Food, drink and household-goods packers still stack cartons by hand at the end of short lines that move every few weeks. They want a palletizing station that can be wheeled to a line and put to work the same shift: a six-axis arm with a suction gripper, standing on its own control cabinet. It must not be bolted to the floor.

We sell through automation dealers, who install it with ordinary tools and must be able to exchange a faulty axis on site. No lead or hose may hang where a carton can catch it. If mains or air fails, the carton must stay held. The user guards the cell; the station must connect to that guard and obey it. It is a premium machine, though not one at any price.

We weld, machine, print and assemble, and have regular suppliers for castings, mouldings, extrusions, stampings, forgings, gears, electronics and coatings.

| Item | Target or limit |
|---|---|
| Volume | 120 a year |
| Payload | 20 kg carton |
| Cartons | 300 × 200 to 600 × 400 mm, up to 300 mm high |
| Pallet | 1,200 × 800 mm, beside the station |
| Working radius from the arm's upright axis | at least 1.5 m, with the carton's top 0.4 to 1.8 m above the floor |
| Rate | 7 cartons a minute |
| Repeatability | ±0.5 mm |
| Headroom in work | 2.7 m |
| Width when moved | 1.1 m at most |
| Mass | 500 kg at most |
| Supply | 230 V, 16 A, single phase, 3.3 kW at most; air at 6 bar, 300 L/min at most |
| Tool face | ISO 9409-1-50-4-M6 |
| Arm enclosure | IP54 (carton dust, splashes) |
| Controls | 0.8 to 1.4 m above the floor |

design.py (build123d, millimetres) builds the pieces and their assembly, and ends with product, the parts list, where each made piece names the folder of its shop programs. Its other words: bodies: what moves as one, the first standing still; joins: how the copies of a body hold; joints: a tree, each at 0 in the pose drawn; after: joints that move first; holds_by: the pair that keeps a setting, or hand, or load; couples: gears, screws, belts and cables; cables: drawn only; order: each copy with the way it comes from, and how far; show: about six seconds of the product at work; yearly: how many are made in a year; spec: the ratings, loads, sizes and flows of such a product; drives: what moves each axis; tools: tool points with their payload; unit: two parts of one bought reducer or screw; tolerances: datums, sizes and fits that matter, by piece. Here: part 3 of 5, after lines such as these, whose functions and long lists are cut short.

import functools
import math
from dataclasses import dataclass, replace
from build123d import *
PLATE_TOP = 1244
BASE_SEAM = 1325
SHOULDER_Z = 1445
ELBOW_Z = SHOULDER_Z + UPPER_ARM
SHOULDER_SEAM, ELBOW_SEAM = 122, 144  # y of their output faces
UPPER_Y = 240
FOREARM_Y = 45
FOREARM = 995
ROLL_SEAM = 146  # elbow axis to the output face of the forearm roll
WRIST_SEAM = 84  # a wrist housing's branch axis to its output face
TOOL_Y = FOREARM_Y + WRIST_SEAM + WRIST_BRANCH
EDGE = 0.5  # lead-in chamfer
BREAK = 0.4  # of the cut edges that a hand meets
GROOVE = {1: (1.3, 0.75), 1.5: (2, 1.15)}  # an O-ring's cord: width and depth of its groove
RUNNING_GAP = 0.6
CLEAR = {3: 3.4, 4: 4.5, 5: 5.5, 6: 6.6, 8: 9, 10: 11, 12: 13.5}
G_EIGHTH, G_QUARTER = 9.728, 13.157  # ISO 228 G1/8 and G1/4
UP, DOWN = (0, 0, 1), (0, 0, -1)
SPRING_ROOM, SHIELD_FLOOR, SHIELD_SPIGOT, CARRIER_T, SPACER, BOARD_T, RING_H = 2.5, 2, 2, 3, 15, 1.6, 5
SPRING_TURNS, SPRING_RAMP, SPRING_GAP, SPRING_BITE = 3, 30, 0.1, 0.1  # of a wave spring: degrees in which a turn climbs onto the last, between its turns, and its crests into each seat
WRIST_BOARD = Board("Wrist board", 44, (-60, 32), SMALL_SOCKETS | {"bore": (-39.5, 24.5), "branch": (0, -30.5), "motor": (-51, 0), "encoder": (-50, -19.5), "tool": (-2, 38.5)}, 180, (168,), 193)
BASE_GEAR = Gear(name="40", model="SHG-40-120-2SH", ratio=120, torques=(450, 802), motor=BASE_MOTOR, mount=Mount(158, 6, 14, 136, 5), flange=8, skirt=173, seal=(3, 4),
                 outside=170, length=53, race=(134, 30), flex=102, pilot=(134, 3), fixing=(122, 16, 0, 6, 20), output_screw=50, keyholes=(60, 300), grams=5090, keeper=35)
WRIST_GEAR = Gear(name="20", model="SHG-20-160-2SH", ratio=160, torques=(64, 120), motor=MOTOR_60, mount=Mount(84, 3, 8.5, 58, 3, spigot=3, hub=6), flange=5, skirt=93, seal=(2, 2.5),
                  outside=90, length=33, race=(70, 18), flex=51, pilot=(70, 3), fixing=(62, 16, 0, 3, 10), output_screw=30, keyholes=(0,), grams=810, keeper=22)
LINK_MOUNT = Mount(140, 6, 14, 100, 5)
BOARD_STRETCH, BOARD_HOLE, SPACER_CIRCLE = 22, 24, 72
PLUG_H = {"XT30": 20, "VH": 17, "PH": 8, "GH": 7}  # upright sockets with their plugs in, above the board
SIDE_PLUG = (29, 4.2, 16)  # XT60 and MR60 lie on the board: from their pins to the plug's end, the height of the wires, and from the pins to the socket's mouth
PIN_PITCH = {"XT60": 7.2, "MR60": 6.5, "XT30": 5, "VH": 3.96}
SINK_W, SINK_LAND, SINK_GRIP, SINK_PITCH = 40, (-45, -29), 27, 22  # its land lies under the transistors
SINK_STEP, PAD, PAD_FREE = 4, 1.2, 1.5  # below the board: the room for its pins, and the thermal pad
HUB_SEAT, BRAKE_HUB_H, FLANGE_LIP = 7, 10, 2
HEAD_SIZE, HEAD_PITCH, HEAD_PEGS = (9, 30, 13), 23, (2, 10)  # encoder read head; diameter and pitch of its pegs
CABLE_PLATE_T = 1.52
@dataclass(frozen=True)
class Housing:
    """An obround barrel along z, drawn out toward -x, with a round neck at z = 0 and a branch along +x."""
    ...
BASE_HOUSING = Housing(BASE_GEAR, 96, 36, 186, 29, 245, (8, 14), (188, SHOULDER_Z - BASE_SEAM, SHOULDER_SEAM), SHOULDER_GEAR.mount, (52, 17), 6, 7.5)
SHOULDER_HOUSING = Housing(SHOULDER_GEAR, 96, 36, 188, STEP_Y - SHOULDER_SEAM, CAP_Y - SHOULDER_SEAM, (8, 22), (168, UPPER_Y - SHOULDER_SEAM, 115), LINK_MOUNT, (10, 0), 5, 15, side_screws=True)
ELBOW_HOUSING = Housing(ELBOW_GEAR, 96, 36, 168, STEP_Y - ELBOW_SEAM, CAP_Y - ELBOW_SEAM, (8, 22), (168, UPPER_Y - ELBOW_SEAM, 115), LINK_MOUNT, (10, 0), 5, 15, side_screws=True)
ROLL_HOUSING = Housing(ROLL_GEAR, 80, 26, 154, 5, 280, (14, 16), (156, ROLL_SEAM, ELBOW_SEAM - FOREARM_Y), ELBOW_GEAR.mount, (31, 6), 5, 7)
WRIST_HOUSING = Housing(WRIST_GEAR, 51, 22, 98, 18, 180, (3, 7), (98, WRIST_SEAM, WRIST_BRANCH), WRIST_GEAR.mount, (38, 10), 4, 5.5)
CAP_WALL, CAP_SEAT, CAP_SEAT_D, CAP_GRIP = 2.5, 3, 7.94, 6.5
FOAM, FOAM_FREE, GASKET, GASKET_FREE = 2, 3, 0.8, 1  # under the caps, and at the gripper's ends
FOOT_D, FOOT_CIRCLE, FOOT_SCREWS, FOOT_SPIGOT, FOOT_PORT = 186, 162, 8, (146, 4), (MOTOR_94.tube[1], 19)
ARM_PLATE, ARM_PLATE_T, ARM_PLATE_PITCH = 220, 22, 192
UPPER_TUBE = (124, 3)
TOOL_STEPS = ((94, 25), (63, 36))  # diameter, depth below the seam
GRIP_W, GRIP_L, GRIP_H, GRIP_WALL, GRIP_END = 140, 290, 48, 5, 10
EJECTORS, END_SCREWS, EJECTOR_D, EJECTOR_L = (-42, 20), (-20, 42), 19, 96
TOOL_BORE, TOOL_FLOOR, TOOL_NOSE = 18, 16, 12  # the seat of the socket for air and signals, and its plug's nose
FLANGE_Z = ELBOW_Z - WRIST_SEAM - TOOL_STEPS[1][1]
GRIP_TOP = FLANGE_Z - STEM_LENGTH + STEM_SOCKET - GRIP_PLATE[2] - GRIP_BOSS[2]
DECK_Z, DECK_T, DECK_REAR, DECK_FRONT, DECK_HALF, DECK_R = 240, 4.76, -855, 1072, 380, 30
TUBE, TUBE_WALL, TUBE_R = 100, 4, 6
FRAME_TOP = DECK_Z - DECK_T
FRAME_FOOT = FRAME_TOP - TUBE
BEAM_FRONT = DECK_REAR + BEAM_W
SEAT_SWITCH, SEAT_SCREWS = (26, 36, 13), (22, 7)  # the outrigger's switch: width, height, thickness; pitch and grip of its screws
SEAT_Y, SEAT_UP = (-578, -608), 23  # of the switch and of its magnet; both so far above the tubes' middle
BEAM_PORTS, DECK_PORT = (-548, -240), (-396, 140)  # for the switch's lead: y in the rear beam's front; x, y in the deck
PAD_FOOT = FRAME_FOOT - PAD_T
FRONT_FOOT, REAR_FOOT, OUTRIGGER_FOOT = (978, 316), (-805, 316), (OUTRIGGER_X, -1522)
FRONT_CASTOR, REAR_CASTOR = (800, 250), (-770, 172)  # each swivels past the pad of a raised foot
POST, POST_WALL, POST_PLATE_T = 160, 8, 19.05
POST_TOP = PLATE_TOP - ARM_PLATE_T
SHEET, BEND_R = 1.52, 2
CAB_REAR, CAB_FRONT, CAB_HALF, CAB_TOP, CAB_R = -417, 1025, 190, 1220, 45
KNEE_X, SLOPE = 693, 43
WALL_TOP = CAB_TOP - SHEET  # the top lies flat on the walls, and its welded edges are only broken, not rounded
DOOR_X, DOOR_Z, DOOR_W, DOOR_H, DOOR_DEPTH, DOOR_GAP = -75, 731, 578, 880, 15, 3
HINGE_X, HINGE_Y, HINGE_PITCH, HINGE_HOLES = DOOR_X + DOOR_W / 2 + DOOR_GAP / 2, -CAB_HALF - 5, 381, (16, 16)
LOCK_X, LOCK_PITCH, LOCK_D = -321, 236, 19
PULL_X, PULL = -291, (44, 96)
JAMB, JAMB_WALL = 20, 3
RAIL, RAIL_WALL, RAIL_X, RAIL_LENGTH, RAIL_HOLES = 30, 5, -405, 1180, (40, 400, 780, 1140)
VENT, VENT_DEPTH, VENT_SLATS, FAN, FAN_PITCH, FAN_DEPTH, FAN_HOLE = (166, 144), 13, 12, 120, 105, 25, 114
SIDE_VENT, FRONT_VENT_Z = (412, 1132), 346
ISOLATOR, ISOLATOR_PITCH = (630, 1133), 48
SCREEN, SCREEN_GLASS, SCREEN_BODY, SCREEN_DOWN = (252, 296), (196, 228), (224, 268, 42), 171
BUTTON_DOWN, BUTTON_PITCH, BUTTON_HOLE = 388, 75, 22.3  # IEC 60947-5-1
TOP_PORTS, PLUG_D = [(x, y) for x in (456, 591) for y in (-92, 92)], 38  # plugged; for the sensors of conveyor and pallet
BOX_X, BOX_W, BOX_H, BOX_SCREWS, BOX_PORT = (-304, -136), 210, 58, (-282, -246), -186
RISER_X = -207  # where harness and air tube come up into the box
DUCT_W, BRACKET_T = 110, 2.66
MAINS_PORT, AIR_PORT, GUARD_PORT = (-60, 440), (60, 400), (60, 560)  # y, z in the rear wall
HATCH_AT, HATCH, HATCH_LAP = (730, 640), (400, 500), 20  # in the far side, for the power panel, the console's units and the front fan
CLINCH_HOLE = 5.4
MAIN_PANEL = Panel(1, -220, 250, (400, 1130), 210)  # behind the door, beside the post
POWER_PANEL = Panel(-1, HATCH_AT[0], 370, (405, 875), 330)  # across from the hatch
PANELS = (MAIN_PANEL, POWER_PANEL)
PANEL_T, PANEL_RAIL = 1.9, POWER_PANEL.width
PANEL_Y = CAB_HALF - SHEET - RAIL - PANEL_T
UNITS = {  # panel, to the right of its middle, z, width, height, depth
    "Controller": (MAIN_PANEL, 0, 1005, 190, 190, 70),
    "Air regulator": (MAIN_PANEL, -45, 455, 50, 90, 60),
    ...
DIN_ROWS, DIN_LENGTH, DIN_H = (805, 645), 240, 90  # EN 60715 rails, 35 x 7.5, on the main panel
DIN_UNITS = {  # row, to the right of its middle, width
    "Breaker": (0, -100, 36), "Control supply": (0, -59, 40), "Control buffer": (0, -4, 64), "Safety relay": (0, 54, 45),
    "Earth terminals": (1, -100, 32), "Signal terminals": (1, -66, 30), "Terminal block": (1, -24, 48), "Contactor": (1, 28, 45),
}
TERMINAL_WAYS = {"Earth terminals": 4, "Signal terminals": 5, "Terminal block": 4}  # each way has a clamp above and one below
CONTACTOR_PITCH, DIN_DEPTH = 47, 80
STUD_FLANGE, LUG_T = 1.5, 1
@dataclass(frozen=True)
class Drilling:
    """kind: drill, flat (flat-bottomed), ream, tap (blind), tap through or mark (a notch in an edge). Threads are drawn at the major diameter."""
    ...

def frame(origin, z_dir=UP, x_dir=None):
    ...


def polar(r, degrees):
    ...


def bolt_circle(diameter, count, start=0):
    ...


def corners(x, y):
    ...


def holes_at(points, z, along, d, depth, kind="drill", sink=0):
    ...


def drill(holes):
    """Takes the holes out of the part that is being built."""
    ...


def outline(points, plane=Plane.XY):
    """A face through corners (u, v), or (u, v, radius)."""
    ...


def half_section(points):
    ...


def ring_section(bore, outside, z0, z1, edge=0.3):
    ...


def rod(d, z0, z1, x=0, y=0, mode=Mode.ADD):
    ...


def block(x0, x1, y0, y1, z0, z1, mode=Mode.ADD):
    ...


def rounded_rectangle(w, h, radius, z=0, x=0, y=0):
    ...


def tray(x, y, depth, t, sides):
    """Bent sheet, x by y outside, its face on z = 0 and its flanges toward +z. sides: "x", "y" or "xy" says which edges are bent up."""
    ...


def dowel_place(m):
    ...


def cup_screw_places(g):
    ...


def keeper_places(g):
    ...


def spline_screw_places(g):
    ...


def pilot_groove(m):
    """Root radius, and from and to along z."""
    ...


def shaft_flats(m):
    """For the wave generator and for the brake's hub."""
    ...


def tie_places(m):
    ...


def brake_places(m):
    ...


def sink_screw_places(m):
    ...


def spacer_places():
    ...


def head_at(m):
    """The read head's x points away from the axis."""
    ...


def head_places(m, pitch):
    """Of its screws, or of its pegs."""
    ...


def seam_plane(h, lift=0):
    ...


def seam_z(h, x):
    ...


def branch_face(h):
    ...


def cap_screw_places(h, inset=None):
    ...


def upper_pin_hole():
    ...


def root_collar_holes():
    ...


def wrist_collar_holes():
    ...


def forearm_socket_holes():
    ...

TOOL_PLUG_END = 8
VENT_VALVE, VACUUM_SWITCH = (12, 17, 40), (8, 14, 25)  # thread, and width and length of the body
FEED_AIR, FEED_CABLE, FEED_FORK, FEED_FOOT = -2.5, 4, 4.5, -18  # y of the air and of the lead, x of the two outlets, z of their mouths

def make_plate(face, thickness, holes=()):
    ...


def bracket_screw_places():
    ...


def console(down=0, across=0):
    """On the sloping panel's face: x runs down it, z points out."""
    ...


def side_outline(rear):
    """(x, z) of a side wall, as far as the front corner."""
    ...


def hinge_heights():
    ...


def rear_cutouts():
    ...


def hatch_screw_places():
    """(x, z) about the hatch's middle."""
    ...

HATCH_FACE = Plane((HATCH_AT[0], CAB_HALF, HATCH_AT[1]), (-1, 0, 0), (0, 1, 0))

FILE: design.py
def make_blind_side():
    """The far side and the rear wall"""
    x, y, bent = CAB_REAR, CAB_HALF, BEND_R + SHEET
    with BuildPart() as wall:
        extrude(outline(side_outline(x + 2 * bent), Plane.XZ.offset(-y)), SHEET, (0, -1, 0))
        rear = [(x + 2 * bent, y), (x, y, bent), (x, SHEET - y), (x + SHEET, SHEET - y), (x + SHEET, y - SHEET, BEND_R), (x + 2 * bent, y - SHEET)]
        extrude(outline(rear, Plane.XY.offset(DECK_Z)), WALL_TOP - DECK_Z)
        drill([Drilling((x, u, z), (1, 0, 0), d, SHEET) for u, z, d in rear_cutouts()])
        extrude(HATCH_FACE.from_local_coords(rounded_rectangle(*HATCH, 8)), SHEET, (0, -1, 0), mode=Mode.SUBTRACT)
        drill([Drilling((HATCH_AT[0] + u, y, HATCH_AT[1] + v), (0, -1, 0), CLINCH_HOLE, SHEET) for u, v in hatch_screw_places()])
    return wall.part


def button_places():
    return [(k - 1.5) * BUTTON_PITCH for k in range(4)]


SLOPE_LENGTH = (CAB_FRONT - KNEE_X) / math.cos(math.radians(SLOPE))
TOP_OPENING = (BOX_X[0] - 3, ARM_PLATE / 2 + 3, ARM_PLATE / 2 + 3)  # x0, x1, half width


def console_face(start):
    """The sloping panel from start down, with its cut-outs; x runs down it."""
    nose = CAB_R / math.cos(math.radians(SLOPE))
    with BuildSketch() as face:
        Polygon((start, -CAB_HALF), (SLOPE_LENGTH - nose, -CAB_HALF), (SLOPE_LENGTH, CAB_R - CAB_HALF), (SLOPE_LENGTH, CAB_HALF - CAB_R), (SLOPE_LENGTH - nose, CAB_HALF), (start, CAB_HALF), align=None)
        with Locations([(SLOPE_LENGTH - nose, side * (CAB_HALF - CAB_R)) for side in (-1, 1)]):
            Ellipse(nose, CAB_R)
        with Locations((SCREEN_DOWN, 0)):
            RectangleRounded(SCREEN_BODY[0] + 1, SCREEN_BODY[1] + 1, 1, mode=Mode.SUBTRACT)
        with Locations([(BUTTON_DOWN, y) for y in button_places()]):
            Circle(BUTTON_HOLE / 2, mode=Mode.SUBTRACT)
    return face.sketch.face()


def make_top_panel():
    start = 10
    inner, outer = console(start).offset(-SHEET), console(start)
    knee = KNEE_X + SHEET * math.tan(math.radians(SLOPE / 2))
    profile = [(CAB_REAR, WALL_TOP), (KNEE_X, WALL_TOP, BEND_R), (inner.origin.X, inner.origin.Z), (outer.origin.X, outer.origin.Z), (knee, CAB_TOP, BEND_R + SHEET), (CAB_REAR, CAB_TOP)]
    slope = console().from_local_coords(console_face(start))
    with BuildPart() as top:
        extrude(outline(profile, Plane.XZ), CAB_HALF, both=True)
        extrude(slope, SHEET, -console().z_dir)
        skin = top.faces().filter_by(lambda f: f.normal_at().Z > 0.5)
        chamfer(skin.edges().filter_by(lambda e: abs(e.center().Y) > CAB_HALF - CAB_R or not CAB_REAR + SHEET < e.center().X < CAB_FRONT), BREAK)  # all round the outside
        block(*TOP_OPENING[:2], -TOP_OPENING[2], TOP_OPENING[2], WALL_TOP, CAB_TOP, Mode.SUBTRACT)
        drill(holes_at(TOP_PORTS, CAB_TOP, DOWN, BUTTON_HOLE, SHEET))
    return top.part


def make_angle(leg, wall, length, holes=()):
    """Along +z, its heel on the axis."""
    return make_plate(outline([(0, 0), (leg, 0), (leg, wall), (wall, wall), (wall, leg), (0, leg)]), length, holes)


def rail_holes(places=RAIL_HOLES):
    return [Drilling((RAIL / 2 + 2, 0, z), (0, 1, 0), 5, RAIL_WALL, "tap through") for z in places]


def make_rail():
    return make_angle(RAIL, RAIL_WALL, RAIL_LENGTH, rail_holes())


def panel_rail_holes():
    """A pair for either panel."""
    return rail_holes([(PANEL_RAIL + side * p.pitch) / 2 for p in PANELS for side in (-1, 1)])


def make_panel_rail():
    return make_angle(RAIL, RAIL_WALL, PANEL_RAIL, panel_rail_holes())


OPENING = (DOOR_W + 2 * DOOR_GAP, DOOR_H + 2 * DOOR_GAP)
JAMB_LENGTH, LINTEL_LENGTH = OPENING[1] + 2 * JAMB_WALL, OPENING[0] + 2 * JAMB_WALL - 2 * JAMB
DOOR_FOAM = 5
STOP_Y = -CAB_HALF + SHEET + JAMB  # the back of the door's frame


def make_jamb():
    return make_angle(JAMB, JAMB_WALL, JAMB_LENGTH)


def make_lintel():
    return make_angle(JAMB, JAMB_WALL, LINTEL_LENGTH)


def make_door_gasket():
    with BuildPart() as gasket:
        extrude(rounded_rectangle(DOOR_W + 4, DOOR_H + 4, 2), DOOR_FOAM)
        extrude(rounded_rectangle(DOOR_W - 16, DOOR_H - 16, 2), DOOR_FOAM, mode=Mode.SUBTRACT)
    return gasket.part


DOOR = frame((DOOR_X, -CAB_HALF, DOOR_Z), (0, 1, 0), (1, 0, 0))


def door_cutouts():
    hinges = [(HINGE_X - HINGE_HOLES[0] - DOOR_X, DOOR_Z - z + k * HINGE_HOLES[1], CLINCH_HOLE) for z in hinge_heights() for k in (-1, 1)]
    return hinges + [(LOCK_X - DOOR_X, k * LOCK_PITCH, LOCK_D + 0.3) for k in (-1, 1)]


def pull_cutout():
    return rounded_rectangle(PULL[0] - 6, PULL[1] - 6, 1, x=PULL_X - DOOR_X)


def make_door():
    """Its open corners are closed by a weld before it is coated"""
    with BuildPart() as door:
        add(tray(DOOR_W, DOOR_H, DOOR_DEPTH, SHEET, "xy"))
        extrude(pull_cutout(), SHEET, mode=Mode.SUBTRACT)
        drill([Drilling((x, y, 0), UP, d, SHEET) for x, y, d in door_cutouts()])
    return door.part


def make_hinge_leaf(fixed):
    """About z; the leaves lie against y = 5."""
    side = 1 if fixed else -1
    with BuildPart() as leaf:
        extrude(outline([(side * 5.5, -27), (side * 26, -27, 5), (side * 26, 27, 5), (side * 5.5, 27)], Plane.XZ.offset(-5)), 3.5, (0, -1, 0))
        for z0, z1 in ((-27, -11.1), (11.1, 27)) if fixed else ((-11, 11),):
            rod(9.6, z0, z1)
            block(*sorted((0, side * 6)), 1.5, 4.5, z0, z1)
        rod(5 if fixed else 5.1, -12, 12, mode=Mode.ADD if fixed else Mode.SUBTRACT)
        drill([Drilling((side * HINGE_HOLES[0], 5, k * HINGE_HOLES[1]), (0, -1, 0), CLEAR[4], 4) for k in (-1, 1)])
    return leaf.part


CAM_Z = JAMB + SHEET  # a lock's z runs from the door's face inward


def make_lock_body():
    with BuildPart() as body:
        revolve(half_section([(6, -6), (15, -6, 2.5), (15, 0), (LOCK_D / 2, 0), (LOCK_D / 2, 18, EDGE), (5, 18), (5, 0), (6, 0)]), Axis.Z)
    return body.part


def make_lock_core():
    with BuildPart() as core:
        revolve(half_section([(0, -11), (5.95, -11, 1), (5.95, -0.05), (4.95, -0.05), (4.95, 18.05), (7, 18.05), (7, CAM_Z), (0, CAM_Z)]), Axis.Z)
        block(-3, 3, -3, 3, CAM_Z, CAM_Z + 2.8)
        block(-1, 1, -7, 7, -11, -8, Mode.SUBTRACT)
        rod(4, CAM_Z - 7, CAM_Z + 3, mode=Mode.SUBTRACT)
    return core.part


def make_lock_cam():
    """Its ramps draw the door onto the gasket"""
    with BuildPart() as cam:
        extrude(outline([(9, -9, 8), (9, 9, 8), (-43, 9, 5), (-43, -9, 5)], Plane.XY.offset(CAM_Z)), 3)
        block(-3.03, 3.03, -3.03, 3.03, CAM_Z, CAM_Z + 3, Mode.SUBTRACT)
        for side in (-1, 1):
            extrude(outline([(side * 3, CAM_Z), (side * 9, CAM_Z + 2.2), (side * 9, CAM_Z)], Plane.YZ.offset(-43)), 29, (1, 0, 0), mode=Mode.SUBTRACT)
    return cam.part


def make_door_pull():
    w, h = PULL[0] - 6.2, PULL[1] - 6.2
    with BuildPart() as pull:
        extrude(rounded_rectangle(*PULL, 2), -1.5)
        extrude(rounded_rectangle(w, h, 1.2), 16)
        for side in (-1, 1):
            extrude(outline([(side * (w / 2 - 0.5), SHEET + 0.05), (side * (w / 2 + 0.6), SHEET + 0.05), (side * (w / 2 - 0.5), 8)], Plane.XZ), 15, both=True)
        extrude(rounded_rectangle(w - 3, h - 3, 1, -1.5), 16, mode=Mode.SUBTRACT)
    return pull.part


def make_vent_grille():
    """Against the wall at z = 0, y up."""
    w, h = VENT
    pitch = (h - 12) / VENT_SLATS
    with BuildPart() as grille:
        extrude(rounded_rectangle(w, h, 4), VENT_DEPTH)
        block(4 - w / 2, w / 2 - 4, 6 - h / 2, h / 2 - 6, 0, VENT_DEPTH, Mode.SUBTRACT)
        for k in range(VENT_SLATS):
            y = 6 - h / 2 + k * pitch + 1.5
            extrude(outline([(y, VENT_DEPTH), (y + 2.6, VENT_DEPTH), (y + pitch + 1.6, 4), (y + pitch - 1, 4)], Plane.YZ), w / 2 - 2, both=True)
        for x, y in corners(FAN_PITCH, FAN_PITCH):
            rod(10, 0, 10.5, x, y)
        drill(holes_at(corners(FAN_PITCH, FAN_PITCH), 0, UP, 5, 9.3))
    return grille.part


def make_filter_mat():
    with BuildPart() as mat:
        extrude(rounded_rectangle(VENT[0] - 9, VENT[1] - 13, 2), 4)
        drill(holes_at(corners(FAN_PITCH, FAN_PITCH), 0, UP, 10.5, 4))
    return mat.part


def make_fan():
    """It blows toward +z, past its struts"""
    with BuildPart() as fan:
        extrude(rounded_rectangle(FAN, FAN, 6), FAN_DEPTH)
        rod(FAN_HOLE, 0, FAN_DEPTH, mode=Mode.SUBTRACT)
        rod(44, 2, FAN_DEPTH)
        for angle in (45, 135):
            extrude(Rot(0, 0, angle) * rounded_rectangle(FAN - 2, 6, 1, FAN_DEPTH - 3), 3)
        drill(holes_at(corners(FAN_PITCH, FAN_PITCH), 0, UP, CLEAR[4], FAN_DEPTH))
    return fan.part


def make_isolator_plate():
    with BuildPart() as plate:
        extrude(rounded_rectangle(74, 64, 3), 7)
        rod(8.1, 0, 7, mode=Mode.SUBTRACT)
        drill(holes_at(corners(ISOLATOR_PITCH, ISOLATOR_PITCH), 7, DOWN, CLEAR[4], 7) + holes_at(corners(ISOLATOR_PITCH, ISOLATOR_PITCH), 7, DOWN, 8, 2.5))
    return plate.part


ISOLATOR_SHAFT = 14


def make_isolator_knob():
    """Its shaft is round, and turns the cam in the switch"""
    with BuildPart() as knob:
        revolve(half_section([(0, -SHEET - ISOLATOR_SHAFT), (4, -SHEET - ISOLATOR_SHAFT, EDGE), (4, 7.05), (24, 7.05), (22, 22, 2), (0, 22)]), Axis.Z)
        extrude(outline([(-30, 0, 3), (0, -9, 6), (22, 0, 6), (0, 9, 6)], Plane.XY.offset(20)), 22)
    return knob.part


def isolator_threads():
    return holes_at(corners(ISOLATOR_PITCH, ISOLATOR_PITCH), 0, DOWN, 4, 9)


def make_isolator_switch():
    with BuildPart() as switch:
        extrude(rounded_rectangle(60, 60, 3), -58)
        rod(8.1, -ISOLATOR_SHAFT - 1, 0, mode=Mode.SUBTRACT)
        drill(isolator_threads())
    return switch.part


def screen_threads():
    return holes_at(corners(SCREEN_BODY[0] - 80, SCREEN_BODY[1] - 16), -SCREEN_BODY[2], UP, 4, 9)

def make_screen():
    with BuildPart() as screen:
        extrude(rounded_rectangle(*SCREEN, 4), 5)
        extrude(rounded_rectangle(*SCREEN_BODY[:2], 2), -SCREEN_BODY[2])
        extrude(rounded_rectangle(*[side + 2.4 for side in SCREEN_GLASS], 1, 5), -2, mode=Mode.SUBTRACT)
        drill(screen_threads())
    return screen.part


def make_screen_glass():
    return make_plate(rounded_rectangle(*SCREEN_GLASS, 1, 3), 1.6)


def make_screen_clamp():
    """Its screw at the origin; its toe bears on the panel"""
    back = SCREEN_BODY[2] - SHEET
    with BuildPart() as clamp:
        extrude(outline([(-6, 0), (9, 0), (9, back), (15, back), (15, -3), (-6, -3)], Plane.YZ), 8, both=True)
        rod(CLEAR[4], -3, 0, mode=Mode.SUBTRACT)
    return clamp.part


def make_panel_fitting(head, height, length, bore=0):
    """An M22 body through the sheet at z = 0, under a round head."""
    with BuildPart() as fitting:
        revolve(half_section([(bore / 2, -length), (11, -length, 1), (11, 0), (head / 2, 0), (head / 2, height, min(height / 3, 2)), (bore / 2, height)]), Axis.Z)
    return fitting.part


def make_air_inlet():
    """G1/4 outside, an 8 mm tube inside"""
    with BuildPart() as inlet:
        add(make_panel_fitting(28, 18, 22, 8))
        rod(G_QUARTER, 6, 18, mode=Mode.SUBTRACT)
    return inlet.part


def make_guard_socket():
    """M12 with twelve poles, in a 22 mm body: 24 V and two channels for a light curtain, scanner or gate switch, and two stop loops, a reset loop, a start button and a lamp outside the arm's reach"""
    with BuildPart() as socket:
        add(make_panel_fitting(28, 12, 22))
        revolve(ring_section(8.2, 12, 3, 13), Axis.Z, mode=Mode.SUBTRACT)
    return socket.part


def make_blanking_plug():
    """With a slot for a coin or a screwdriver."""
    with BuildPart() as plug:
        add(make_panel_fitting(PLUG_D, 2.5, 9))
        block(-PLUG_D / 2 + 3, PLUG_D / 2 - 3, -1.5, 1.5, 1, 2.5, Mode.SUBTRACT)
    return plug.part


def make_button_lens():
    with BuildPart() as lens:
        revolve(half_section([(0, 2.5), (11.5, 2.5), (11.5, 4.5, 1), (0, 4.5)]), Axis.Z)
    return lens.part


def make_stop_mushroom():
    with BuildPart() as mushroom:
        revolve(outline([(0, 16), (13, 16), (13, 24), (20, 26), (20, 36, 5), (0, 38)], Plane.XZ), Axis.Z)
    return mushroom.part


BOX = frame((sum(BOX_X) / 2, 0, POST_TOP + BOX_H), DOWN, (1, 0, 0))
BOX_PORT_Z = 32  # below the box's top
DUCT_WINDOW = (70, 9)  # width, top edge below the box's top


def box_side_cutouts(near):
    """(x, depth, diameter) in a side wall."""
    return [(x - sum(BOX_X) / 2, BOX_PORT_Z, CLEAR[4]) for x in BOX_SCREWS] + [(BOX_PORT - sum(BOX_X) / 2, BOX_PORT_Z, BUTTON_HOLE)] * near


def make_cable_box():
    length = BOX_X[1] - BOX_X[0]
    with BuildPart() as box:
        add(tray(length, BOX_W, BOX_H, SHEET, "xy"))
        for side in (-1, 1):
            drill([Drilling((x, side * BOX_W / 2, z), (0, -side, 0), d, SHEET) for x, z, d in box_side_cutouts(side > 0)])
        block(length / 2 - 2, length / 2, -DUCT_WINDOW[0] / 2, DUCT_WINDOW[0] / 2, DUCT_WINDOW[1], BOX_H, Mode.SUBTRACT)
    return box.part


def make_edge_strip():
    """On the window's top edge"""
    with BuildPart() as strip:
        extrude(outline([(-1, -1.5, 1), (SHEET + 1, -1.5, 1), (SHEET + 1, 4), (SHEET, 4), (SHEET, 0), (0, 0), (0, 4), (-1, 4)], Plane.XZ), DUCT_WINDOW[0] / 2 - 0.5, both=True)
    return strip.part


DUCT_REACH, DUCT_H = -math.sqrt((FOOT_D / 2 + 1) ** 2 - (DUCT_W / 2 - BEND_R - SHEET) ** 2), BOX_H - ARM_PLATE_T - 1
DUCT_LENGTH = DUCT_REACH - BOX_X[1]


def make_cable_duct():
    """Covers the harness from the box to the arm's foot."""
    with BuildPart() as duct:
        add(tray(DUCT_LENGTH, DUCT_W, DUCT_H, SHEET, "y"))
        rod(FOOT_D + 2, 0, SHEET, -BOX_X[1] - DUCT_LENGTH / 2, 0, Mode.SUBTRACT)
    return duct.part


BRACKET = (60, BOX_W - 2 * SHEET, 40)


def bracket_holes():
    return [Drilling((x - sum(BOX_SCREWS) / 2, side * BRACKET[1] / 2, BOX_H - BOX_PORT_Z), (0, -side, 0), CLINCH_HOLE, BRACKET_T) for x in BOX_SCREWS for side in (-1, 1)]


def make_box_bracket():
    with BuildPart() as bracket:
        add(tray(*BRACKET, BRACKET_T, "y"))
        drill(bracket_holes() + holes_at([(0, y) for _, y in bracket_screw_places()], 0, UP, CLEAR[6], BRACKET_T))
    return bracket.part


# ================================================================ panels and their units
def panel_at(p):
    """Its x runs to the right of one who faces it, y up, and z toward the opening."""
    return frame((p.x, p.side * PANEL_Y, 0), (0, -p.side, 0), (p.side, 0, 0))


def units_on(p):
    return [name for name, unit in UNITS.items() if unit[0] is p]


def unit_screw_places(name):
    w, h = UNITS[name][3:5]
    return corners(w + 14, h - 30) if h > 100 else [(-w / 2 - 7, 0), (w / 2 + 7, 0)]


def unit_screws(p):
    return [(UNITS[n][1] + x, UNITS[n][2] + y) for n in units_on(p) for x, y in unit_screw_places(n)]


def din_screw_places(rows=DIN_ROWS):
    return [(side * (DIN_LENGTH / 2 - 10), z) for z in rows for side in (-1, 1)]


def rail_heights(p):
    return p.z[0] + RAIL / 2, p.z[1] - RAIL / 2


def panel_screw_places(p):
    return [(side * p.pitch / 2, z) for z in rail_heights(p) for side in (-1, 1)]


def panel_nut_places(p):
    return unit_screws(p) + din_screw_places() * (p is MAIN_PANEL)


def make_panel(p):
    face = rounded_rectangle(p.width, p.z[1] - p.z[0], 5, -PANEL_T, y=sum(p.z) / 2)
    return make_plate(face, PANEL_T, holes_at(panel_nut_places(p), 0, DOWN, CLINCH_HOLE, PANEL_T) + holes_at(panel_screw_places(p), 0, DOWN, 6, PANEL_T))


def make_unit(name):
    w, h, depth = UNITS[name][3:]
    with BuildPart() as unit:
        extrude(rounded_rectangle(w, h, 3), depth)
        extrude(rounded_rectangle(w + 28, h - 10, 3), 3)
        if w > 100:
            for k in range(-4, 5):
                block(k * w / 11 - 4, k * w / 11 + 4, 12 - h / 2, h / 2 - 12, depth - 8, depth, Mode.SUBTRACT)
        drill(holes_at(unit_screw_places(name), 0, UP, CLEAR[4], 3))
    return unit.part


def make_din_rail():
    hat = [(-17.5, 7.5), (-12.5, 7.5), (-12.5, 1), (12.5, 1), (12.5, 7.5), (17.5, 7.5), (17.5, 6.5), (13.5, 6.5), (13.5, 0), (-13.5, 0), (-13.5, 6.5), (-17.5, 6.5)]
    with BuildPart() as rail:
        extrude(outline(hat, Plane.YZ), DIN_LENGTH / 2, both=True)
        drill(holes_at(din_screw_places([0]), 0, UP, CLEAR[4], 1))
    return rail.part


def way_places(name):
    width, ways = DIN_UNITS[name][2], TERMINAL_WAYS.get(name, 0)
    return [width * ((k + 0.5) / ways - 0.5) for k in range(ways)]


def make_din_unit(name):
    """A row of terminals is drawn as one, with a well for each clamp's screw"""
    half = [(0, 7.5), (17.55, 7.5), (17.55, 6.45), (16.95, 6.45), (18.2, 3), (19.5, 3), (19.5, 7.5), (DIN_H / 2, 7.5), (DIN_H / 2, DIN_DEPTH - 18), (23, DIN_DEPTH - 18), (23, DIN_DEPTH)]
    with BuildPart() as unit:
        extrude(outline(half[1:] + [(-y, z) for y, z in half[:0:-1]], Plane.YZ), DIN_UNITS[name][2] / 2, both=True)
        drill(holes_at([(x, end * (DIN_H / 2 - 11)) for x in way_places(name) for end in (-1, 1)], DIN_DEPTH - 18, DOWN, 4.2, 8))
    return unit.part


def make_earth_stud():
    """Its wide flange is the lug's contact face."""
    with BuildPart() as stud:
        revolve(half_section([(0, 0), (8, 0), (8, STUD_FLANGE), (3, STUD_FLANGE), (3, 10, EDGE), (0, 10)]), Axis.Z)
    return stud.part


def make_earth_lug():
    return make_plate(rounded_rectangle(11, 26, 5, y=7.5), LUG_T, holes_at([(0, 0)], 0, UP, 6.4, LUG_T))


# ================================================================ where things stand
X, Y, MINUS_X, MINUS_Y = (1, 0, 0), (0, 1, 0), (-1, 0, 0), (0, -1, 0)
HERE = Location()


def on_face(face, m):
    """For a flange that lies on a bolted face, with its dowel hole over the dowel."""
    return frame(face.origin, -face.z_dir, face.from_local_coords(polar(1, 360 / m.count)) - face.origin)


def branch_of(place, h):
    return Plane(place * branch_face(h).location)


@dataclass(frozen=True)
class Joint:
    name: str
    housing: Housing
    place: Location
    face: Plane  # of the link that the gear's output is bolted to
    held: str  # the body of the housing
    driven: str  # the body of the output
    axis: tuple
    straight: float  # from the pose as drawn to the middle of the range
    speed: float

    gear = property(lambda a: a.housing.gear)
    motor = property(lambda a: a.housing.gear.motor)
    out = property(lambda a: tuple(Plane(a.place).z_dir))


BASE_AT, SHOULDER_AT, ELBOW_AT = frame((0, 0, BASE_SEAM), UP, Y), frame((0, SHOULDER_SEAM, SHOULDER_Z), Y, UP), frame((0, ELBOW_SEAM, ELBOW_Z), Y, DOWN)
ROLL_AT, PITCH_AT = frame((-ROLL_SEAM, FOREARM_Y, ELBOW_Z), X, Y), frame((-FOREARM, FOREARM_Y + WRIST_SEAM, ELBOW_Z), MINUS_Y, X)
TOOL_AT = frame((-FOREARM, TOOL_Y, ELBOW_Z - WRIST_SEAM), UP, MINUS_Y)
ROOT_COLLAR_AT, TOOL_FLANGE_AT = frame(ROLL_AT.position, MINUS_X, Y), frame(TOOL_AT.position, DOWN, X)
JOINTS = [
    Joint("base", BASE_HOUSING, BASE_AT, Plane(BASE_AT.position, Y, DOWN), "shoulder link", "station", UP, 0, 89),
    Joint("shoulder", SHOULDER_HOUSING, SHOULDER_AT, branch_of(BASE_AT, BASE_HOUSING), "upper arm", "shoulder link", Y, 0, 89),
    Joint("elbow", ELBOW_HOUSING, ELBOW_AT, branch_of(ROLL_AT, ROLL_HOUSING), "upper arm", "elbow link", Y, 90, 158),
    Joint("forearm roll", ROLL_HOUSING, ROLL_AT, Plane(ROOT_COLLAR_AT), "elbow link", "forearm", X, 0, 178),
    Joint("wrist pitch", WRIST_HOUSING, PITCH_AT, branch_of(TOOL_AT, WRIST_HOUSING), "forearm", "wrist link", Y, 90, 178),
    Joint("tool roll", WRIST_HOUSING, TOOL_AT, Plane(TOOL_FLANGE_AT), "wrist link", "tool", UP, 0, 178),
]
COLLARS_AT = [on_face(branch_of(a.place, a.housing), LINK_MOUNT) for a in JOINTS[1:3]]
WRIST_COLLAR_AT = on_face(branch_of(PITCH_AT, WRIST_HOUSING), WRIST_GEAR.mount)
STEM_AT = TOOL_FLANGE_AT * Pos(0, 0, TOOL_STEPS[1][1])
GRIPPER_AT = Pos(-FOREARM, TOOL_Y, GRIP_TOP)
ENDS_AT = [GRIPPER_AT * frame((0, side * (GRIP_L / 2 - GRIP_END), -GRIP_H / 2), (0, side, 0), X) for side in (-1, 1)]


def row(points, z, under=False):
    """Places for screws that bear at z: from above, or from under it."""
    return [frame((x, y, z), DOWN if under else UP, X) for x, y in points]


def dowel_at(m):
    return Pos(*dowel_place(m), -2 * m.dowel)


def in_hole(h, out=0):
    """For a screw or pin whose head stands out from the hole's mouth."""
    return frame(Vector(h.at) - Vector(h.along) * out, -Vector(h.along), UP)


def raised(*heights):
    return [Pos(0, 0, z) for z in heights]


def o_ring_at(z, cord, way):
    """On the floor of a groove that runs from a face at z, up or down."""
    return Pos(0, 0, z + way * (GROOVE[cord][1] - cord / 2))


def output_side(g):
    m, heads = g.mount, g.flange + g.race[1] * (not g.cup)
    if g.cup:
        ring = {"Roller bearing inner ring": [HERE], "Flange screw": row(cup_screw_places(g), -m.spigot, True)}
    else:
        ring = {"Roller bearing outer ring": [HERE], "Flange screw": row(keeper_places(g), heads)}
    far_end = above_gear(g, {"Tube bearing inner ring": raised(g.motor.ring_z + 1), "Output encoder ring": raised(g.motor.ring_z + RING_H + 1)})
    return ring | far_end | {"Output flange": [HERE], "Output tube": [HERE], "Cable bush": raised(-m.hub), "Flange O-ring": [o_ring_at(g.foot, g.motor.cord, 1)], "Flexspline": [HERE],
                             "Output screw": row(bolt_circle(m.circle, m.count), heads), "Output dowel": [dowel_at(m)]}


def above_gear(g, parts):
    return {part: [Pos(0, 0, g.top) * p for p in places] for part, places in parts.items()}


def rotor_side(g):
    m = g.motor
    return above_gear(g, {"Rotor shaft": [HERE], "Wave generator": [HERE], "Tube seal": raised(-m.nose - m.tube_seal[1]), "Magnet rotor": [HERE], "Bearing inner ring": raised(m.front_bearing, m.rear_bearing),
                          "Brake hub": raised(shaft_flats(m)[1][0]), "Brake disc": raised(m.shield_top), "Encoder hub": raised(m.carrier_top - HUB_SEAT), "Motor encoder ring": raised(m.ring_z),
                          "Tube bearing outer ring": raised(m.ring_z + 1)})


def housing_side(h):
    g, m = h.gear, h.gear.motor
    motor = {"Motor housing": [HERE], "Motor O-ring": raised(sum(pilot_groove(m)[1:]) / 2),
             "Shaft seal": raised(0.5), "Stator": [HERE], "Bearing outer ring": raised(m.front_bearing, m.rear_bearing), "Wave spring": raised(m.rear_bearing + m.bearing[3] - SPRING_BITE),
             "End shield": raised(m.rear_bearing), "Tie screw": row(tie_places(m), m.shield_top), "Brake": raised(m.shield_top), "Board carrier": raised(m.brake_top),
             "Brake screw": row(brake_places(m), m.carrier_top), "Encoder head": [head_at(m)], "Encoder screw": row(head_places(m, HEAD_PITCH), m.carrier_top + 3),
             "Board spacer": row(spacer_places(), m.carrier_top) + row(spacer_places(), m.board_z + BOARD_T), m.board.name: raised(m.board_z),
             "Cable plate": raised(m.plate_z), "Grommet": raised(m.plate_z), "Cable plate screw": row(spacer_places(), m.plate_z + CABLE_PLATE_T)}
    if m.sink:
        motor |= {"Heat sink": raised(m.shield_top), "Sink screw": row(sink_screw_places(m), m.shield_top + SINK_GRIP), "Thermal pad": raised(m.board_z - PAD)}
    return above_gear(g, motor) | {f"Roller bearing {'outer' if g.cup else 'inner'} ring": [HERE], "Circular spline": [HERE], "Spline screw": row(spline_screw_places(g), g.seat),
                                   "Output seal": raised(RUNNING_GAP), "Spline O-ring": [o_ring_at(g.face, m.cord, -1)],
                                   "Cap screw": [Pos(x, y, seam_z(h, x) - CAP_SEAT + CAP_GRIP) for x, y in cap_screw_places(h)]}


IN_ALL_JOINTS = ("Encoder head", "Encoder screw", "Board spacer", "Drive board", "Wrist board", "Sink screw", "Thermal pad", "Cable plate", "Grommet", "Cable plate screw", "Cap screw")
BY_MOTOR = ("Motor housing", "Stator", "Magnet rotor", "Rotor shaft", "Tie screw", "Motor O-ring")
BY_BRAKE = ("Brake", "Brake hub", "Brake disc")
BY_FRAME = ("Cable bush", "Shaft seal", "Tube seal", "Bearing inner ring", "Bearing outer ring", "Tube bearing inner ring", "Tube bearing outer ring", "Wave spring", "End shield", "Board carrier",
            "Brake screw", "Heat sink", "Encoder hub", "Motor encoder ring", "Output encoder ring")
SKINS = ("Base", "Shoulder", "Elbow", "Forearm", "Wrist", "Wrist")
CAPS = ("Base", "Upper arm", "Upper arm", "Forearm", "Wrist", "Wrist")


def piece_name(g, part):
    m = g.motor
    return part if part in IN_ALL_JOINTS else f"{part} {m.name if part in BY_MOTOR else m.brake_name if part in BY_BRAKE else m.frame if part in BY_FRAME else g.name}"


@functools.cache
def module_places(k):
    """Where the copies of each piece stand in joint k."""
    a = JOINTS[k]
    sides = ((on_face(a.face, a.gear.mount), output_side(a.gear)), (a.place, rotor_side(a.gear) | housing_side(a.housing)))
    return {piece_name(a.gear, part): [base * p for p in places] for base, parts in sides for part, places in parts.items()}


def in_joints(name, shape):
    return [p * shape for k in range(len(JOINTS)) for p in module_places(k).get(name, ())]


def gasket_at(a):
    return a.place * seam_plane(a.housing, (FOAM - FOAM_FREE) / 2).location


def at(places, shape, base=HERE):
    return [base * p * shape for p in places]


def console_at(down, across=0):
    return console(down, across).location


PADS_AT = [Pos(0, 0, PAD_FOOT), frame((0, 0, FRAME_FOOT), DOWN, X)]
FEET = [(x, side * y) for x, y in (FRONT_FOOT, REAR_FOOT) for side in (1, -1)] + [OUTRIGGER_FOOT]
CASTORS = [(x, side * y) for x, y in (FRONT_CASTOR, REAR_CASTOR) for side in (1, -1)]
FRAME_MID = FRAME_TOP - TUBE / 2
SEAT_SWITCHES_AT = [frame((BEAM_FRONT, y, FRAME_MID + SEAT_UP), X, Y) for y in SEAT_Y]
LEAD_BUSHES_AT = [*[frame((BEAM_FRONT, y, FRAME_MID + SEAT_UP), MINUS_X, Y) for y in BEAM_PORTS], frame((*DECK_PORT, DECK_Z), DOWN, X)]
RAILS_AT = [frame((RAIL_X, SHEET - CAB_HALF, DECK_Z), X, Y), frame((RAIL_X + RAIL_LENGTH, CAB_HALF - SHEET, DECK_Z), MINUS_X, MINUS_Y)]
PANEL_RAILS_AT = [panel_at(p) * frame((-PANEL_RAIL / 2, z + RAIL / 2 + 2, -PANEL_T), X, MINUS_Y) for p in PANELS for z in rail_heights(p)]
JAMBS_AT = [frame((DOOR_X + side * (OPENING[0] / 2 + JAMB_WALL), STOP_Y, DOOR_Z - JAMB_LENGTH / 2), UP, way) for side, way in ((-1, MINUS_Y), (1, MINUS_X))]
LINTELS_AT = [frame((DOOR_X + LINTEL_LENGTH / 2, STOP_Y, DOOR_Z + side * JAMB_LENGTH / 2), MINUS_X, way) for side, way in ((-1, MINUS_Y), (1, DOWN))]
HINGES_AT = [Pos(HINGE_X, HINGE_Y, z) for z in hinge_heights()]
LOCKS_AT = [frame((LOCK_X, -CAB_HALF, DOOR_Z + k * LOCK_PITCH), Y, X) for k in (-1, 1)]
VENTS_AT = [frame((SIDE_VENT[0], -CAB_HALF, SIDE_VENT[1]), MINUS_Y, X), frame((CAB_FRONT, 0, FRONT_VENT_Z), X, Y)]
ISOLATOR_AT = frame((ISOLATOR[0], -CAB_HALF, ISOLATOR[1]), MINUS_Y, X)
BUTTONS_AT = [console_at(BUTTON_DOWN, y) for y in button_places()]
PORTS_AT = [frame((CAB_REAR, y, z), MINUS_X, Y) for y, z, _ in rear_cutouts()]
PLUGS_AT = [*row(TOP_PORTS, CAB_TOP), frame((BOX_PORT, -BOX_W / 2, POST_TOP + BOX_H - BOX_PORT_Z), MINUS_Y, X)]
CLAMPS_AT = [console_at(SCREEN_DOWN) * Pos(*h.at) * Rot(0, 0, 180 * (h.at[1] < 0)) for h in screen_threads()]
BEHIND_SHEET = frame((0, 0, -SHEET), DOWN, X)
FANS_AT = [VENTS_AT[0] * Pos(0, 0, -SHEET - FAN_DEPTH), VENTS_AT[1] * BEHIND_SHEET]  # the low one in front blows in, past the power panel; the high one in the side blows out
BOX_SCREWS_AT = [frame((x, side * BOX_W / 2, POST_TOP + BOX_H - BOX_PORT_Z), (0, side, 0), X) for side in (-1, 1) for x in BOX_SCREWS]
UPPER_PINS_AT = [p * in_hole(upper_pin_hole(), UPPER_TUBE[1] - 10) for p in COLLARS_AT]
FOREARM_PINS_AT = [ROOT_COLLAR_AT * in_hole(root_collar_holes()[-1], -14), WRIST_COLLAR_AT * in_hole(forearm_socket_holes()[-1], -14)]
SOCKET_SCREWS_AT = [WRIST_COLLAR_AT * in_hole(h, -1.2) for h in wrist_collar_holes() if h.sink]
RISER_BUSHES_AT = [frame((RISER_X, 0, POST_TOP), DOWN, X), frame((2 - BASE_GEAR.mount.pilot / 2, 0, PLATE_TOP + FOOT_PORT[1]), MINUS_X, Y)]
EARTHS_AT = {  # each on a stud of its own, with the lug's tail toward y
    "Mounting panel-1": panel_at(MAIN_PANEL) * Pos(-110, 470),
    "Power panel-1": panel_at(POWER_PANEL) * Pos(60, 425) * Rot(0, 0, -90),
    "Door side-1": frame((270, SHEET - CAB_HALF, 520), Y, X),
    "Door-1": frame((150, SHEET - CAB_HALF, 400), Y, X),
    "Pedestal post-1": frame((-POST / 2, 50, 490), MINUS_X, MINUS_Y),
    "Hatch-1": frame((HATCH_AT[0] - 150, CAB_HALF, 450), MINUS_Y, MINUS_X),
}


def hinge_screws_at(side, y, way):
    return [frame((HINGE_X + side * HINGE_HOLES[0], y, z + k * HINGE_HOLES[1]), way, X) for z in hinge_heights() for k in (-1, 1)]


def unit_at(name):
    return panel_at(UNITS[name][0]) * Pos(*UNITS[name][1:3])


def din_at(name, k=0):
    line, x, _ = DIN_UNITS[name]
    return panel_at(MAIN_PANEL) * Pos(x + k * CONTACTOR_PITCH, DIN_ROWS[line])


def on_panels(places, z, under=False):
    """places: gives the points on a panel."""
    return [panel_at(p) * place for p in PANELS for place in row(places(p), z, under)]


# ================================================================ cables
# The leads are made up with their plugs, which pass every bush one after the other. In the cabinet and under the deck they are tied to adhesive mounts, which are left out
# The air tube parts at a push-in union in each link tube, and is drawn in one length
@dataclass(frozen=True)
class Strand:
    """One of the four that run through the arm. They share no jacket, so that each winds freely as a joint turns: half a turn in the shortest bore takes up less than 1 mm."""

    d: float
    finish: str
    u: float  # its place in the bundle, across the plane that the bundle bends in
    v: float  # and in that plane
    swap: float  # v where the strands change sides in the upper arm


AIR, SIGNAL = Strand(6, "blue plastic", 3.1, -1.9, -16), Strand(5, "grey rubber", -2.9, -2.1, -8)
PLUS, MINUS = Strand(4.4, "red rubber", 2.4, 3.5, 16), Strand(4.4, "black rubber", -2.3, 2.9, 8)
WRIST_CORE, TOOL_LEAD = 3, 3
LEAD_TOP = 27  # above the board, to clear the cable plate


def cable(d, finish, nodes):
    """nodes: (body, corner). Corners are rounded to three diameters."""
    nodes = [(body, Vector(p)) for body, p in nodes]
    through = [(*nodes[0], nodes[1][1] - nodes[0][1])]
    for (_, a), (body, p), (_, b) in zip(nodes, nodes[1:], nodes[2:]):
        u, v = (p - a).normalized(), (b - p).normalized()
        half, radius = math.radians(u.get_angle(v)) / 2, 3 * d + 0.5
        if half < 0.12:
            through.append((body, p, u + v))
        else:
            lead = radius * math.tan(half)
            through += [(body, p - u * lead, u), (body, p + (v - u).normalized() * radius * (1 / math.cos(half) - 1), u + v), (body, p + v * lead, v)]
    through.append((*nodes[-1], nodes[-1][1] - nodes[-2][1]))
    through = [t for t, after in zip(through, through[1:] + [None]) if not after or (after[1] - t[1]).length > 2]
    return {"d": d, "finish": finish, "through": [[body, [round(c, 2) for c in p], [round(c, 3) for c in way.normalized()]] for body, p, way in through]}


def inside(a, points, body=None):
    return [(body or a.held, (a.place * Pos(*p)).position) for p in points]


def on_motor(a, points):
    return inside(a, [(x, y, a.gear.top + z) for x, y, z in points])


def through_bore(k, s, first=0):
    """From the driven link up the output tube, twisting from the way that the bundle lies there to the way that it lies under the cap. first: how far in the link it begins."""
    a = JOINTS[k]
    first = first or a.gear.mount.hub
    lies = (Vector(Y), Plane(BASE_AT).y_dir, Plane(ROLL_AT).y_dir, Plane(PITCH_AT).y_dir, Plane(TOOL_AT).y_dir, Vector(MINUS_Y))[k]
    start = math.degrees(math.atan2(-lies.dot(Plane(a.place).x_dir), lies.dot(Plane(a.place).y_dir)))
    points = [Vector(-s.v, s.u, (a.gear.top + a.motor.carrier_top + first) * n / 5 - first).rotate(Axis.Z, start * (1 - n / 5)) for n in range(6)]
    return inside(a, points[:3], a.driven) + inside(a, points[3:])


def down_the_side(a, s, top):
    """Past the motor and out through the branch."""
    upper, lower = (a.motor.shield[0] / 2 + gap + s.v for gap in ((0.5, 4) if a.gear is WRIST_GEAR else (6.5, 6.5)))
    return on_motor(a, [(upper, s.u, top)]) + inside(a, [(lower, s.u, a.housing.branch[1] + s.v)])


def along_upper_arm(s):
    z0, z1 = SHOULDER_Z + 150, ELBOW_Z - 150
    return [("upper arm", (u, UPPER_Y + v, z)) for u, v, z in ((s.u, s.v, z0), (0, s.swap, (z0 + z1) / 2), (-s.u, s.v, z1))]


def in_gripper(points):
    return [("tool", (GRIPPER_AT * Pos(*p)).position) for p in points]


def in_station(points):
    return [("station", p) for p in points]


def terminal(name, across=0, end=1, back=0):
    """On top of a unit on a panel, or with end = -1 under it. back: toward the panel."""
    place, (h, depth) = (unit_at(name), UNITS[name][4:]) if name in UNITS else (din_at(name), (DIN_H, 90))
    return tuple((place * Pos(across, end * h / 2, depth / 2 - back)).position)


def clamp(name, way, end=1, back=0):
    """Of a row of terminals, whose ways count from 1. A lead of several cores ends in the middle of theirs."""
    return terminal(name, way_places(name)[0] + (way - 1) * DIN_UNITS[name][2] / TERMINAL_WAYS[name], end, back)


def wire(d, finish, start, out, end, into, by=()):
    """From one terminal to another: it leaves along out, and comes in against into."""
    return cable(d, finish, in_station([start, Vector(start) + Vector(out), *by, Vector(end) + Vector(into), end]))


def up_the_riser(s, start, level):
    """From a terminal in the cabinet to the base's bore."""
    z = PLATE_TOP + FOOT_PORT[1] + s.v
    return in_station([start, (*start[:2], level), (RISER_X - s.v, s.u, level), (RISER_X - s.v, s.u, z), (-s.v, s.u, z)])


def air_tube():
    nodes = up_the_riser(AIR, terminal("Air valve", 8), 535)
    for k, a in enumerate(JOINTS):
        top = a.motor.plate_z + 14
        run = through_bore(k, AIR, (TOOL_FLOOR - 1.5) * (k == 5)) + on_motor(a, [(-AIR.v, AIR.u, top)]) + down_the_side(a, AIR, top)
        nodes += run + along_upper_arm(AIR) * (k == 1) if k < 2 else run[::-1]
    return cable(AIR.d, AIR.finish, nodes)


def upright_plug(a, name, kind, d, pin=0, least=0):
    """The last corners of a lead, and the height that it comes in at."""
    (x, y), board = a.motor.board.sockets[name], a.motor.board_z + BOARD_T
    top = board + max(PLUG_H[kind] + 3 * d + 0.6, least)
    return on_motor(a, [(x + pin, y, top), (x + pin, y, board + PLUG_H[kind])]), top


def side_plug(a, name, d, pin):
    """Corner and end of a core, as (x, y, z) on the motor. It runs straight through its plug."""
    (x, y), z = a.motor.board.sockets[name], a.motor.board_z + BOARD_T + SIDE_PLUG[1]
    return (x - SIDE_PLUG[0] - 3 * d - 0.8, y + pin, z), (x - SIDE_PLUG[2], y + pin, z)


def harness_plug(a, end, s):
    """end: "bore" or "branch"."""
    side = math.copysign(0.5, s.u)
    if s is SIGNAL:
        return upright_plug(a, f"{end} signal", "PH", s.d, least=LEAD_TOP)
    if s.d == WRIST_CORE:
        return upright_plug(a, end if a.motor.board is WRIST_BOARD else "wrists", "XT30", s.d, side * PIN_PITCH["XT30"])
    (x, y, z), plug = side_plug(a, end, s.d, side * PIN_PITCH["XT60"])
    top = z + 6 * s.d + 1
    return on_motor(a, [(BOARD_HOLE, y, top)] * (end == "branch") + [(x, y, top), (x, y, z), plug]), top


def bore_end(k, s):
    """From the driven link to the board."""
    plug, top = harness_plug(JOINTS[k], "bore", s)
    return through_bore(k, s) + on_motor(JOINTS[k], [(-s.v, s.u, top)]) + plug


def branch_end(k, s):
    """From the branch to the board."""
    plug, top = harness_plug(JOINTS[k], "branch", s)
    return down_the_side(JOINTS[k], s, top)[::-1] + plug


def harness():
    cables = []
    for s, start, level in ((PLUS, clamp("Terminal block", 3), 721), (MINUS, clamp("Terminal block", 2), 714), (SIGNAL, clamp("Signal terminals", 3), 707)):
        outer = s if s is SIGNAL else replace(s, d=WRIST_CORE)
        runs = [(s, up_the_riser(s, start, level) + bore_end(0, s)), (s, branch_end(0, s)[::-1] + bore_end(1, s)),
                (s, branch_end(1, s)[::-1] + along_upper_arm(s) + branch_end(2, s)), (s, bore_end(2, s)[::-1] + branch_end(3, s)),
                *[(outer, bore_end(k, outer)[::-1] + branch_end(k + 1, outer)) for k in (3, 4)]]
        cables += [cable(strand.d, strand.finish, run) for strand, run in runs]
    return cables


TUBE_Z, TUBE_LOOP = -35, 60  # in the gripper: the ejectors' tubes lie under the ribs, and turn back at this y


def tool_leads():
    """From the last board to the tool socket; then from its plug to the tee, the vacuum switch and the vent valve, whose cores leave the lead under the tee.

    The switch's lead and the valve's cores lie in loops, so that the far cover comes out with both.
    """
    a, middle, back, end = JOINTS[5], -GRIP_H / 2, FLANGE_Z - TOOL_PLUG_END - GRIP_TOP, GRIP_L / 2
    plug, top = upright_plug(a, "tool", "GH", TOOL_LEAD, least=LEAD_TOP)
    (x0, x1), y0, y1, low = EJECTORS, end - GRIP_END + GASKET - VENT_VALVE[2], end - GRIP_END + GASKET - VACUUM_SWITCH[2], TUBE_Z - 3
    loop = [(0, FEED_CABLE, low), (0, y0 + 25, low), (x0 + 14, y0 + 25, low), (x0 + 14, y0 - 20, low), (x0, y0 - 20, middle), (x0, y0, middle)]
    to_the_valve = lambda u: [(u, FEED_CABLE, back), (u, FEED_CABLE, low + u), *[(x, y, z + u) for x, y, z in loop[1:]]]
    to_the_switch = [(0, FEED_CABLE, back), *[(x, y, TUBE_Z + 2) for x, y in ((0, FEED_CABLE), (0, y1 - 13), (2 * x1, y1 - 13), (2 * x1, y1 - 39))], (x1, y1 - 39, middle), (x1, y1, middle)]
    return [cable(TOOL_LEAD, "black rubber", through_bore(5, SIGNAL, TOOL_FLOOR - 1.5) + on_motor(a, [(-SIGNAL.v, SIGNAL.u, top)]) + plug),
            cable(AIR.d, AIR.finish, in_gripper([(0, FEED_AIR, back), (0, FEED_AIR, -12)])), cable(TOOL_LEAD, "black rubber", in_gripper(to_the_switch)),
            *[cable(1.5, finish, in_gripper(to_the_valve(u))) for finish, u in (("red rubber", 0.75), ("black rubber", -0.75))]]

def joint_leads(a):
    m, b, leads = a.motor, a.motor.board, []
    r, winding = 65 if b is WRIST_BOARD else 74, m.stator[0] / 2 - 2.5
    round_the_board = lambda start, angle, z, top: on_motor(a, [(*polar(start, angle), z), (*polar(r, angle), z), (*polar(r, angle), top)])
    if b is WRIST_BOARD:
        plug, top = upright_plug(a, "motor", "VH", m.lead)
        leads.append(cable(m.lead, "orange rubber", round_the_board(winding, b.phases[0], m.lead_z, top) + plug))
    else:
        for angle, pin in zip(b.phases, (1, 0, -1)):
            corner, plug = side_plug(a, "motor", m.lead, pin * PIN_PITCH["MR60"])
            leads.append(cable(m.lead, "orange rubber", on_motor(a, [(*polar(winding, angle), m.lead_z), (*polar(-corner[0], angle), m.lead_z), corner, plug])))
    plug, top = upright_plug(a, "brake", "PH", 2.5)
    leads.append(cable(2.5, "red rubber", round_the_board(m.brake[0] / 2, b.brake_lead, m.shield_top + 8, top) + plug))
    plug, top = upright_plug(a, "encoder", "GH", 2)
    head, edge = m.ring[0] / 2 + 0.5 + HEAD_SIZE[0], 2 - b.ends[0] if b is WRIST_BOARD else b.radius + 3
    way = [Vector(p).rotate(Axis.Z, b.head) for p in ((head, 5.5, m.carrier_top + 7), (edge, 7.5, m.carrier_top + 7), (edge, 7.5, top))]
    return [*leads, cable(2, "grey rubber", on_motor(a, way) + plug)]


def ejector_tubes():
    """Each is 190 mm long or more, with a service loop: the ejectors are plugged and released with the exhaust cover drawn 120 mm, clear of the body. The loops are drawn back from the far end."""
    inlet, z = GRIP_END - GASKET - GRIP_L / 2 + EJECTOR_L, -GRIP_H / 2
    tubes = []
    for x in EJECTORS:
        fork = math.copysign(FEED_FORK, x)
        back = math.copysign(max(abs(x), FEED_FORK + 26), x)
        loop = [(fork, FEED_AIR, FEED_FOOT + 6), (fork, FEED_AIR, TUBE_Z), (fork, TUBE_LOOP, TUBE_Z), (back, TUBE_LOOP, TUBE_Z), (back, inlet + 45, TUBE_Z), (x, inlet + 14, z), (x, inlet, z)]
        tubes.append(cable(4, "blue plastic", in_gripper(loop)))
    return tubes


MAINS_X, MAINS_Z = -375, 1195  # the mains cable keeps out of the doorway
TRUNK_X = (250, 510)  # between the post and the hatch, the wires cross from one wall to the other
SIDE_LANE, LANE_PITCH = -350, 8  # others run down beside the mounting panel


def earth_wires():
    """From the mains cable's gland to the earth terminals, and from there to each stud; each has a clamp of its own."""
    tail = lambda copy: [tuple((EARTHS_AT[copy] * Pos(0, y, z)).position) for y, z in ((60, 12), (36, 3), (19, 3))]
    y = clamp("Earth terminals", 1)[1]

    def below(way, level):
        start = clamp("Earth terminals", way, -1)
        return [start, (start[0], y, level)]

    def round_the_side(way, level):
        x, _, z = start = clamp("Earth terminals", way)
        side, top = SIDE_LANE - way * LANE_PITCH, z + 7 + 7 * way
        return [start, (x, y, top), (side, y, top), (side, y, level)]

    routes = [
        in_station([*round_the_side(3, 640), (SIDE_LANE - 10, MAINS_PORT[0] + 12, 600), (SIDE_LANE - 10, MAINS_PORT[0] + 8, MAINS_PORT[1] - 3), (CAB_REAR + 10, MAINS_PORT[0] + 8, MAINS_PORT[1] - 3)]),
        in_station([below(1, 0)[0], *tail("Mounting panel-1")]),
        in_station([*below(2, 575), (-300, 50, 575), (-POST / 2 - 12, 50, 575), *tail("Pedestal post-1")]),
        in_station([*below(3, 388), (270, y, 388), (270, -120, 388), *tail("Door side-1")]),
        in_station([*below(4, 395), (TRUNK_X[0] + 60, y, 395), (TRUNK_X[1], -144, 425), *tail("Power panel-1")]),
        in_station([*round_the_side(1, 381), (480, y, 381), (HATCH_AT[0] - 150, 150, 360), *tail("Hatch-1")]),
        in_station([*round_the_side(2, 374), (250, y, 374), (250, -60, 330), (210, -130, 320)]) + [("door", p) for p in tail("Door-1")],
    ]
    return [cable(4, "green rubber", route) for route in routes]


def up(height):
    return 0, 0, height


def across_the_cabinet(d, finish, start, rise, end, lift, lane=0):
    """From the power panel to the mounting panel, behind the post. rise and lift: how far it stands off each terminal."""
    near, far = (x - 3 * lane * LANE_PITCH for x in TRUNK_X)
    return wire(d, finish, start, up(rise), end, up(lift), by=[(far, start[1], start[2] + rise), (near, end[1], end[2] + lift)])


def straight(d, finish, start, z):
    """To the unit that stands right above or below."""
    return cable(d, finish, in_station([start, (*start[:2], z)]))


def behind(place, depth):
    return tuple((place * Pos(0, 0, -depth)).position)


def outrigger_lead():
    """From the outrigger's switch through the rear beam, and up through the deck to the safety relay"""
    (x, y), (near, far), z, end = DECK_PORT, BEAM_PORTS, FRAME_MID + SEAT_UP, terminal("Safety relay", back=28)
    outside, inside_beam, top = BEAM_FRONT + SEAT_SWITCH[2] / 2, BEAM_FRONT - 32, end[2] + 50
    return cable(4, "yellow rubber", in_station([(outside, SEAT_Y[0] + SEAT_SWITCH[0] / 2, z), (outside, near, z), (inside_beam, near, z), (inside_beam, far, z), (x, far, z), (x, y, z), (x, y, top), (*end[:2], top), end]))
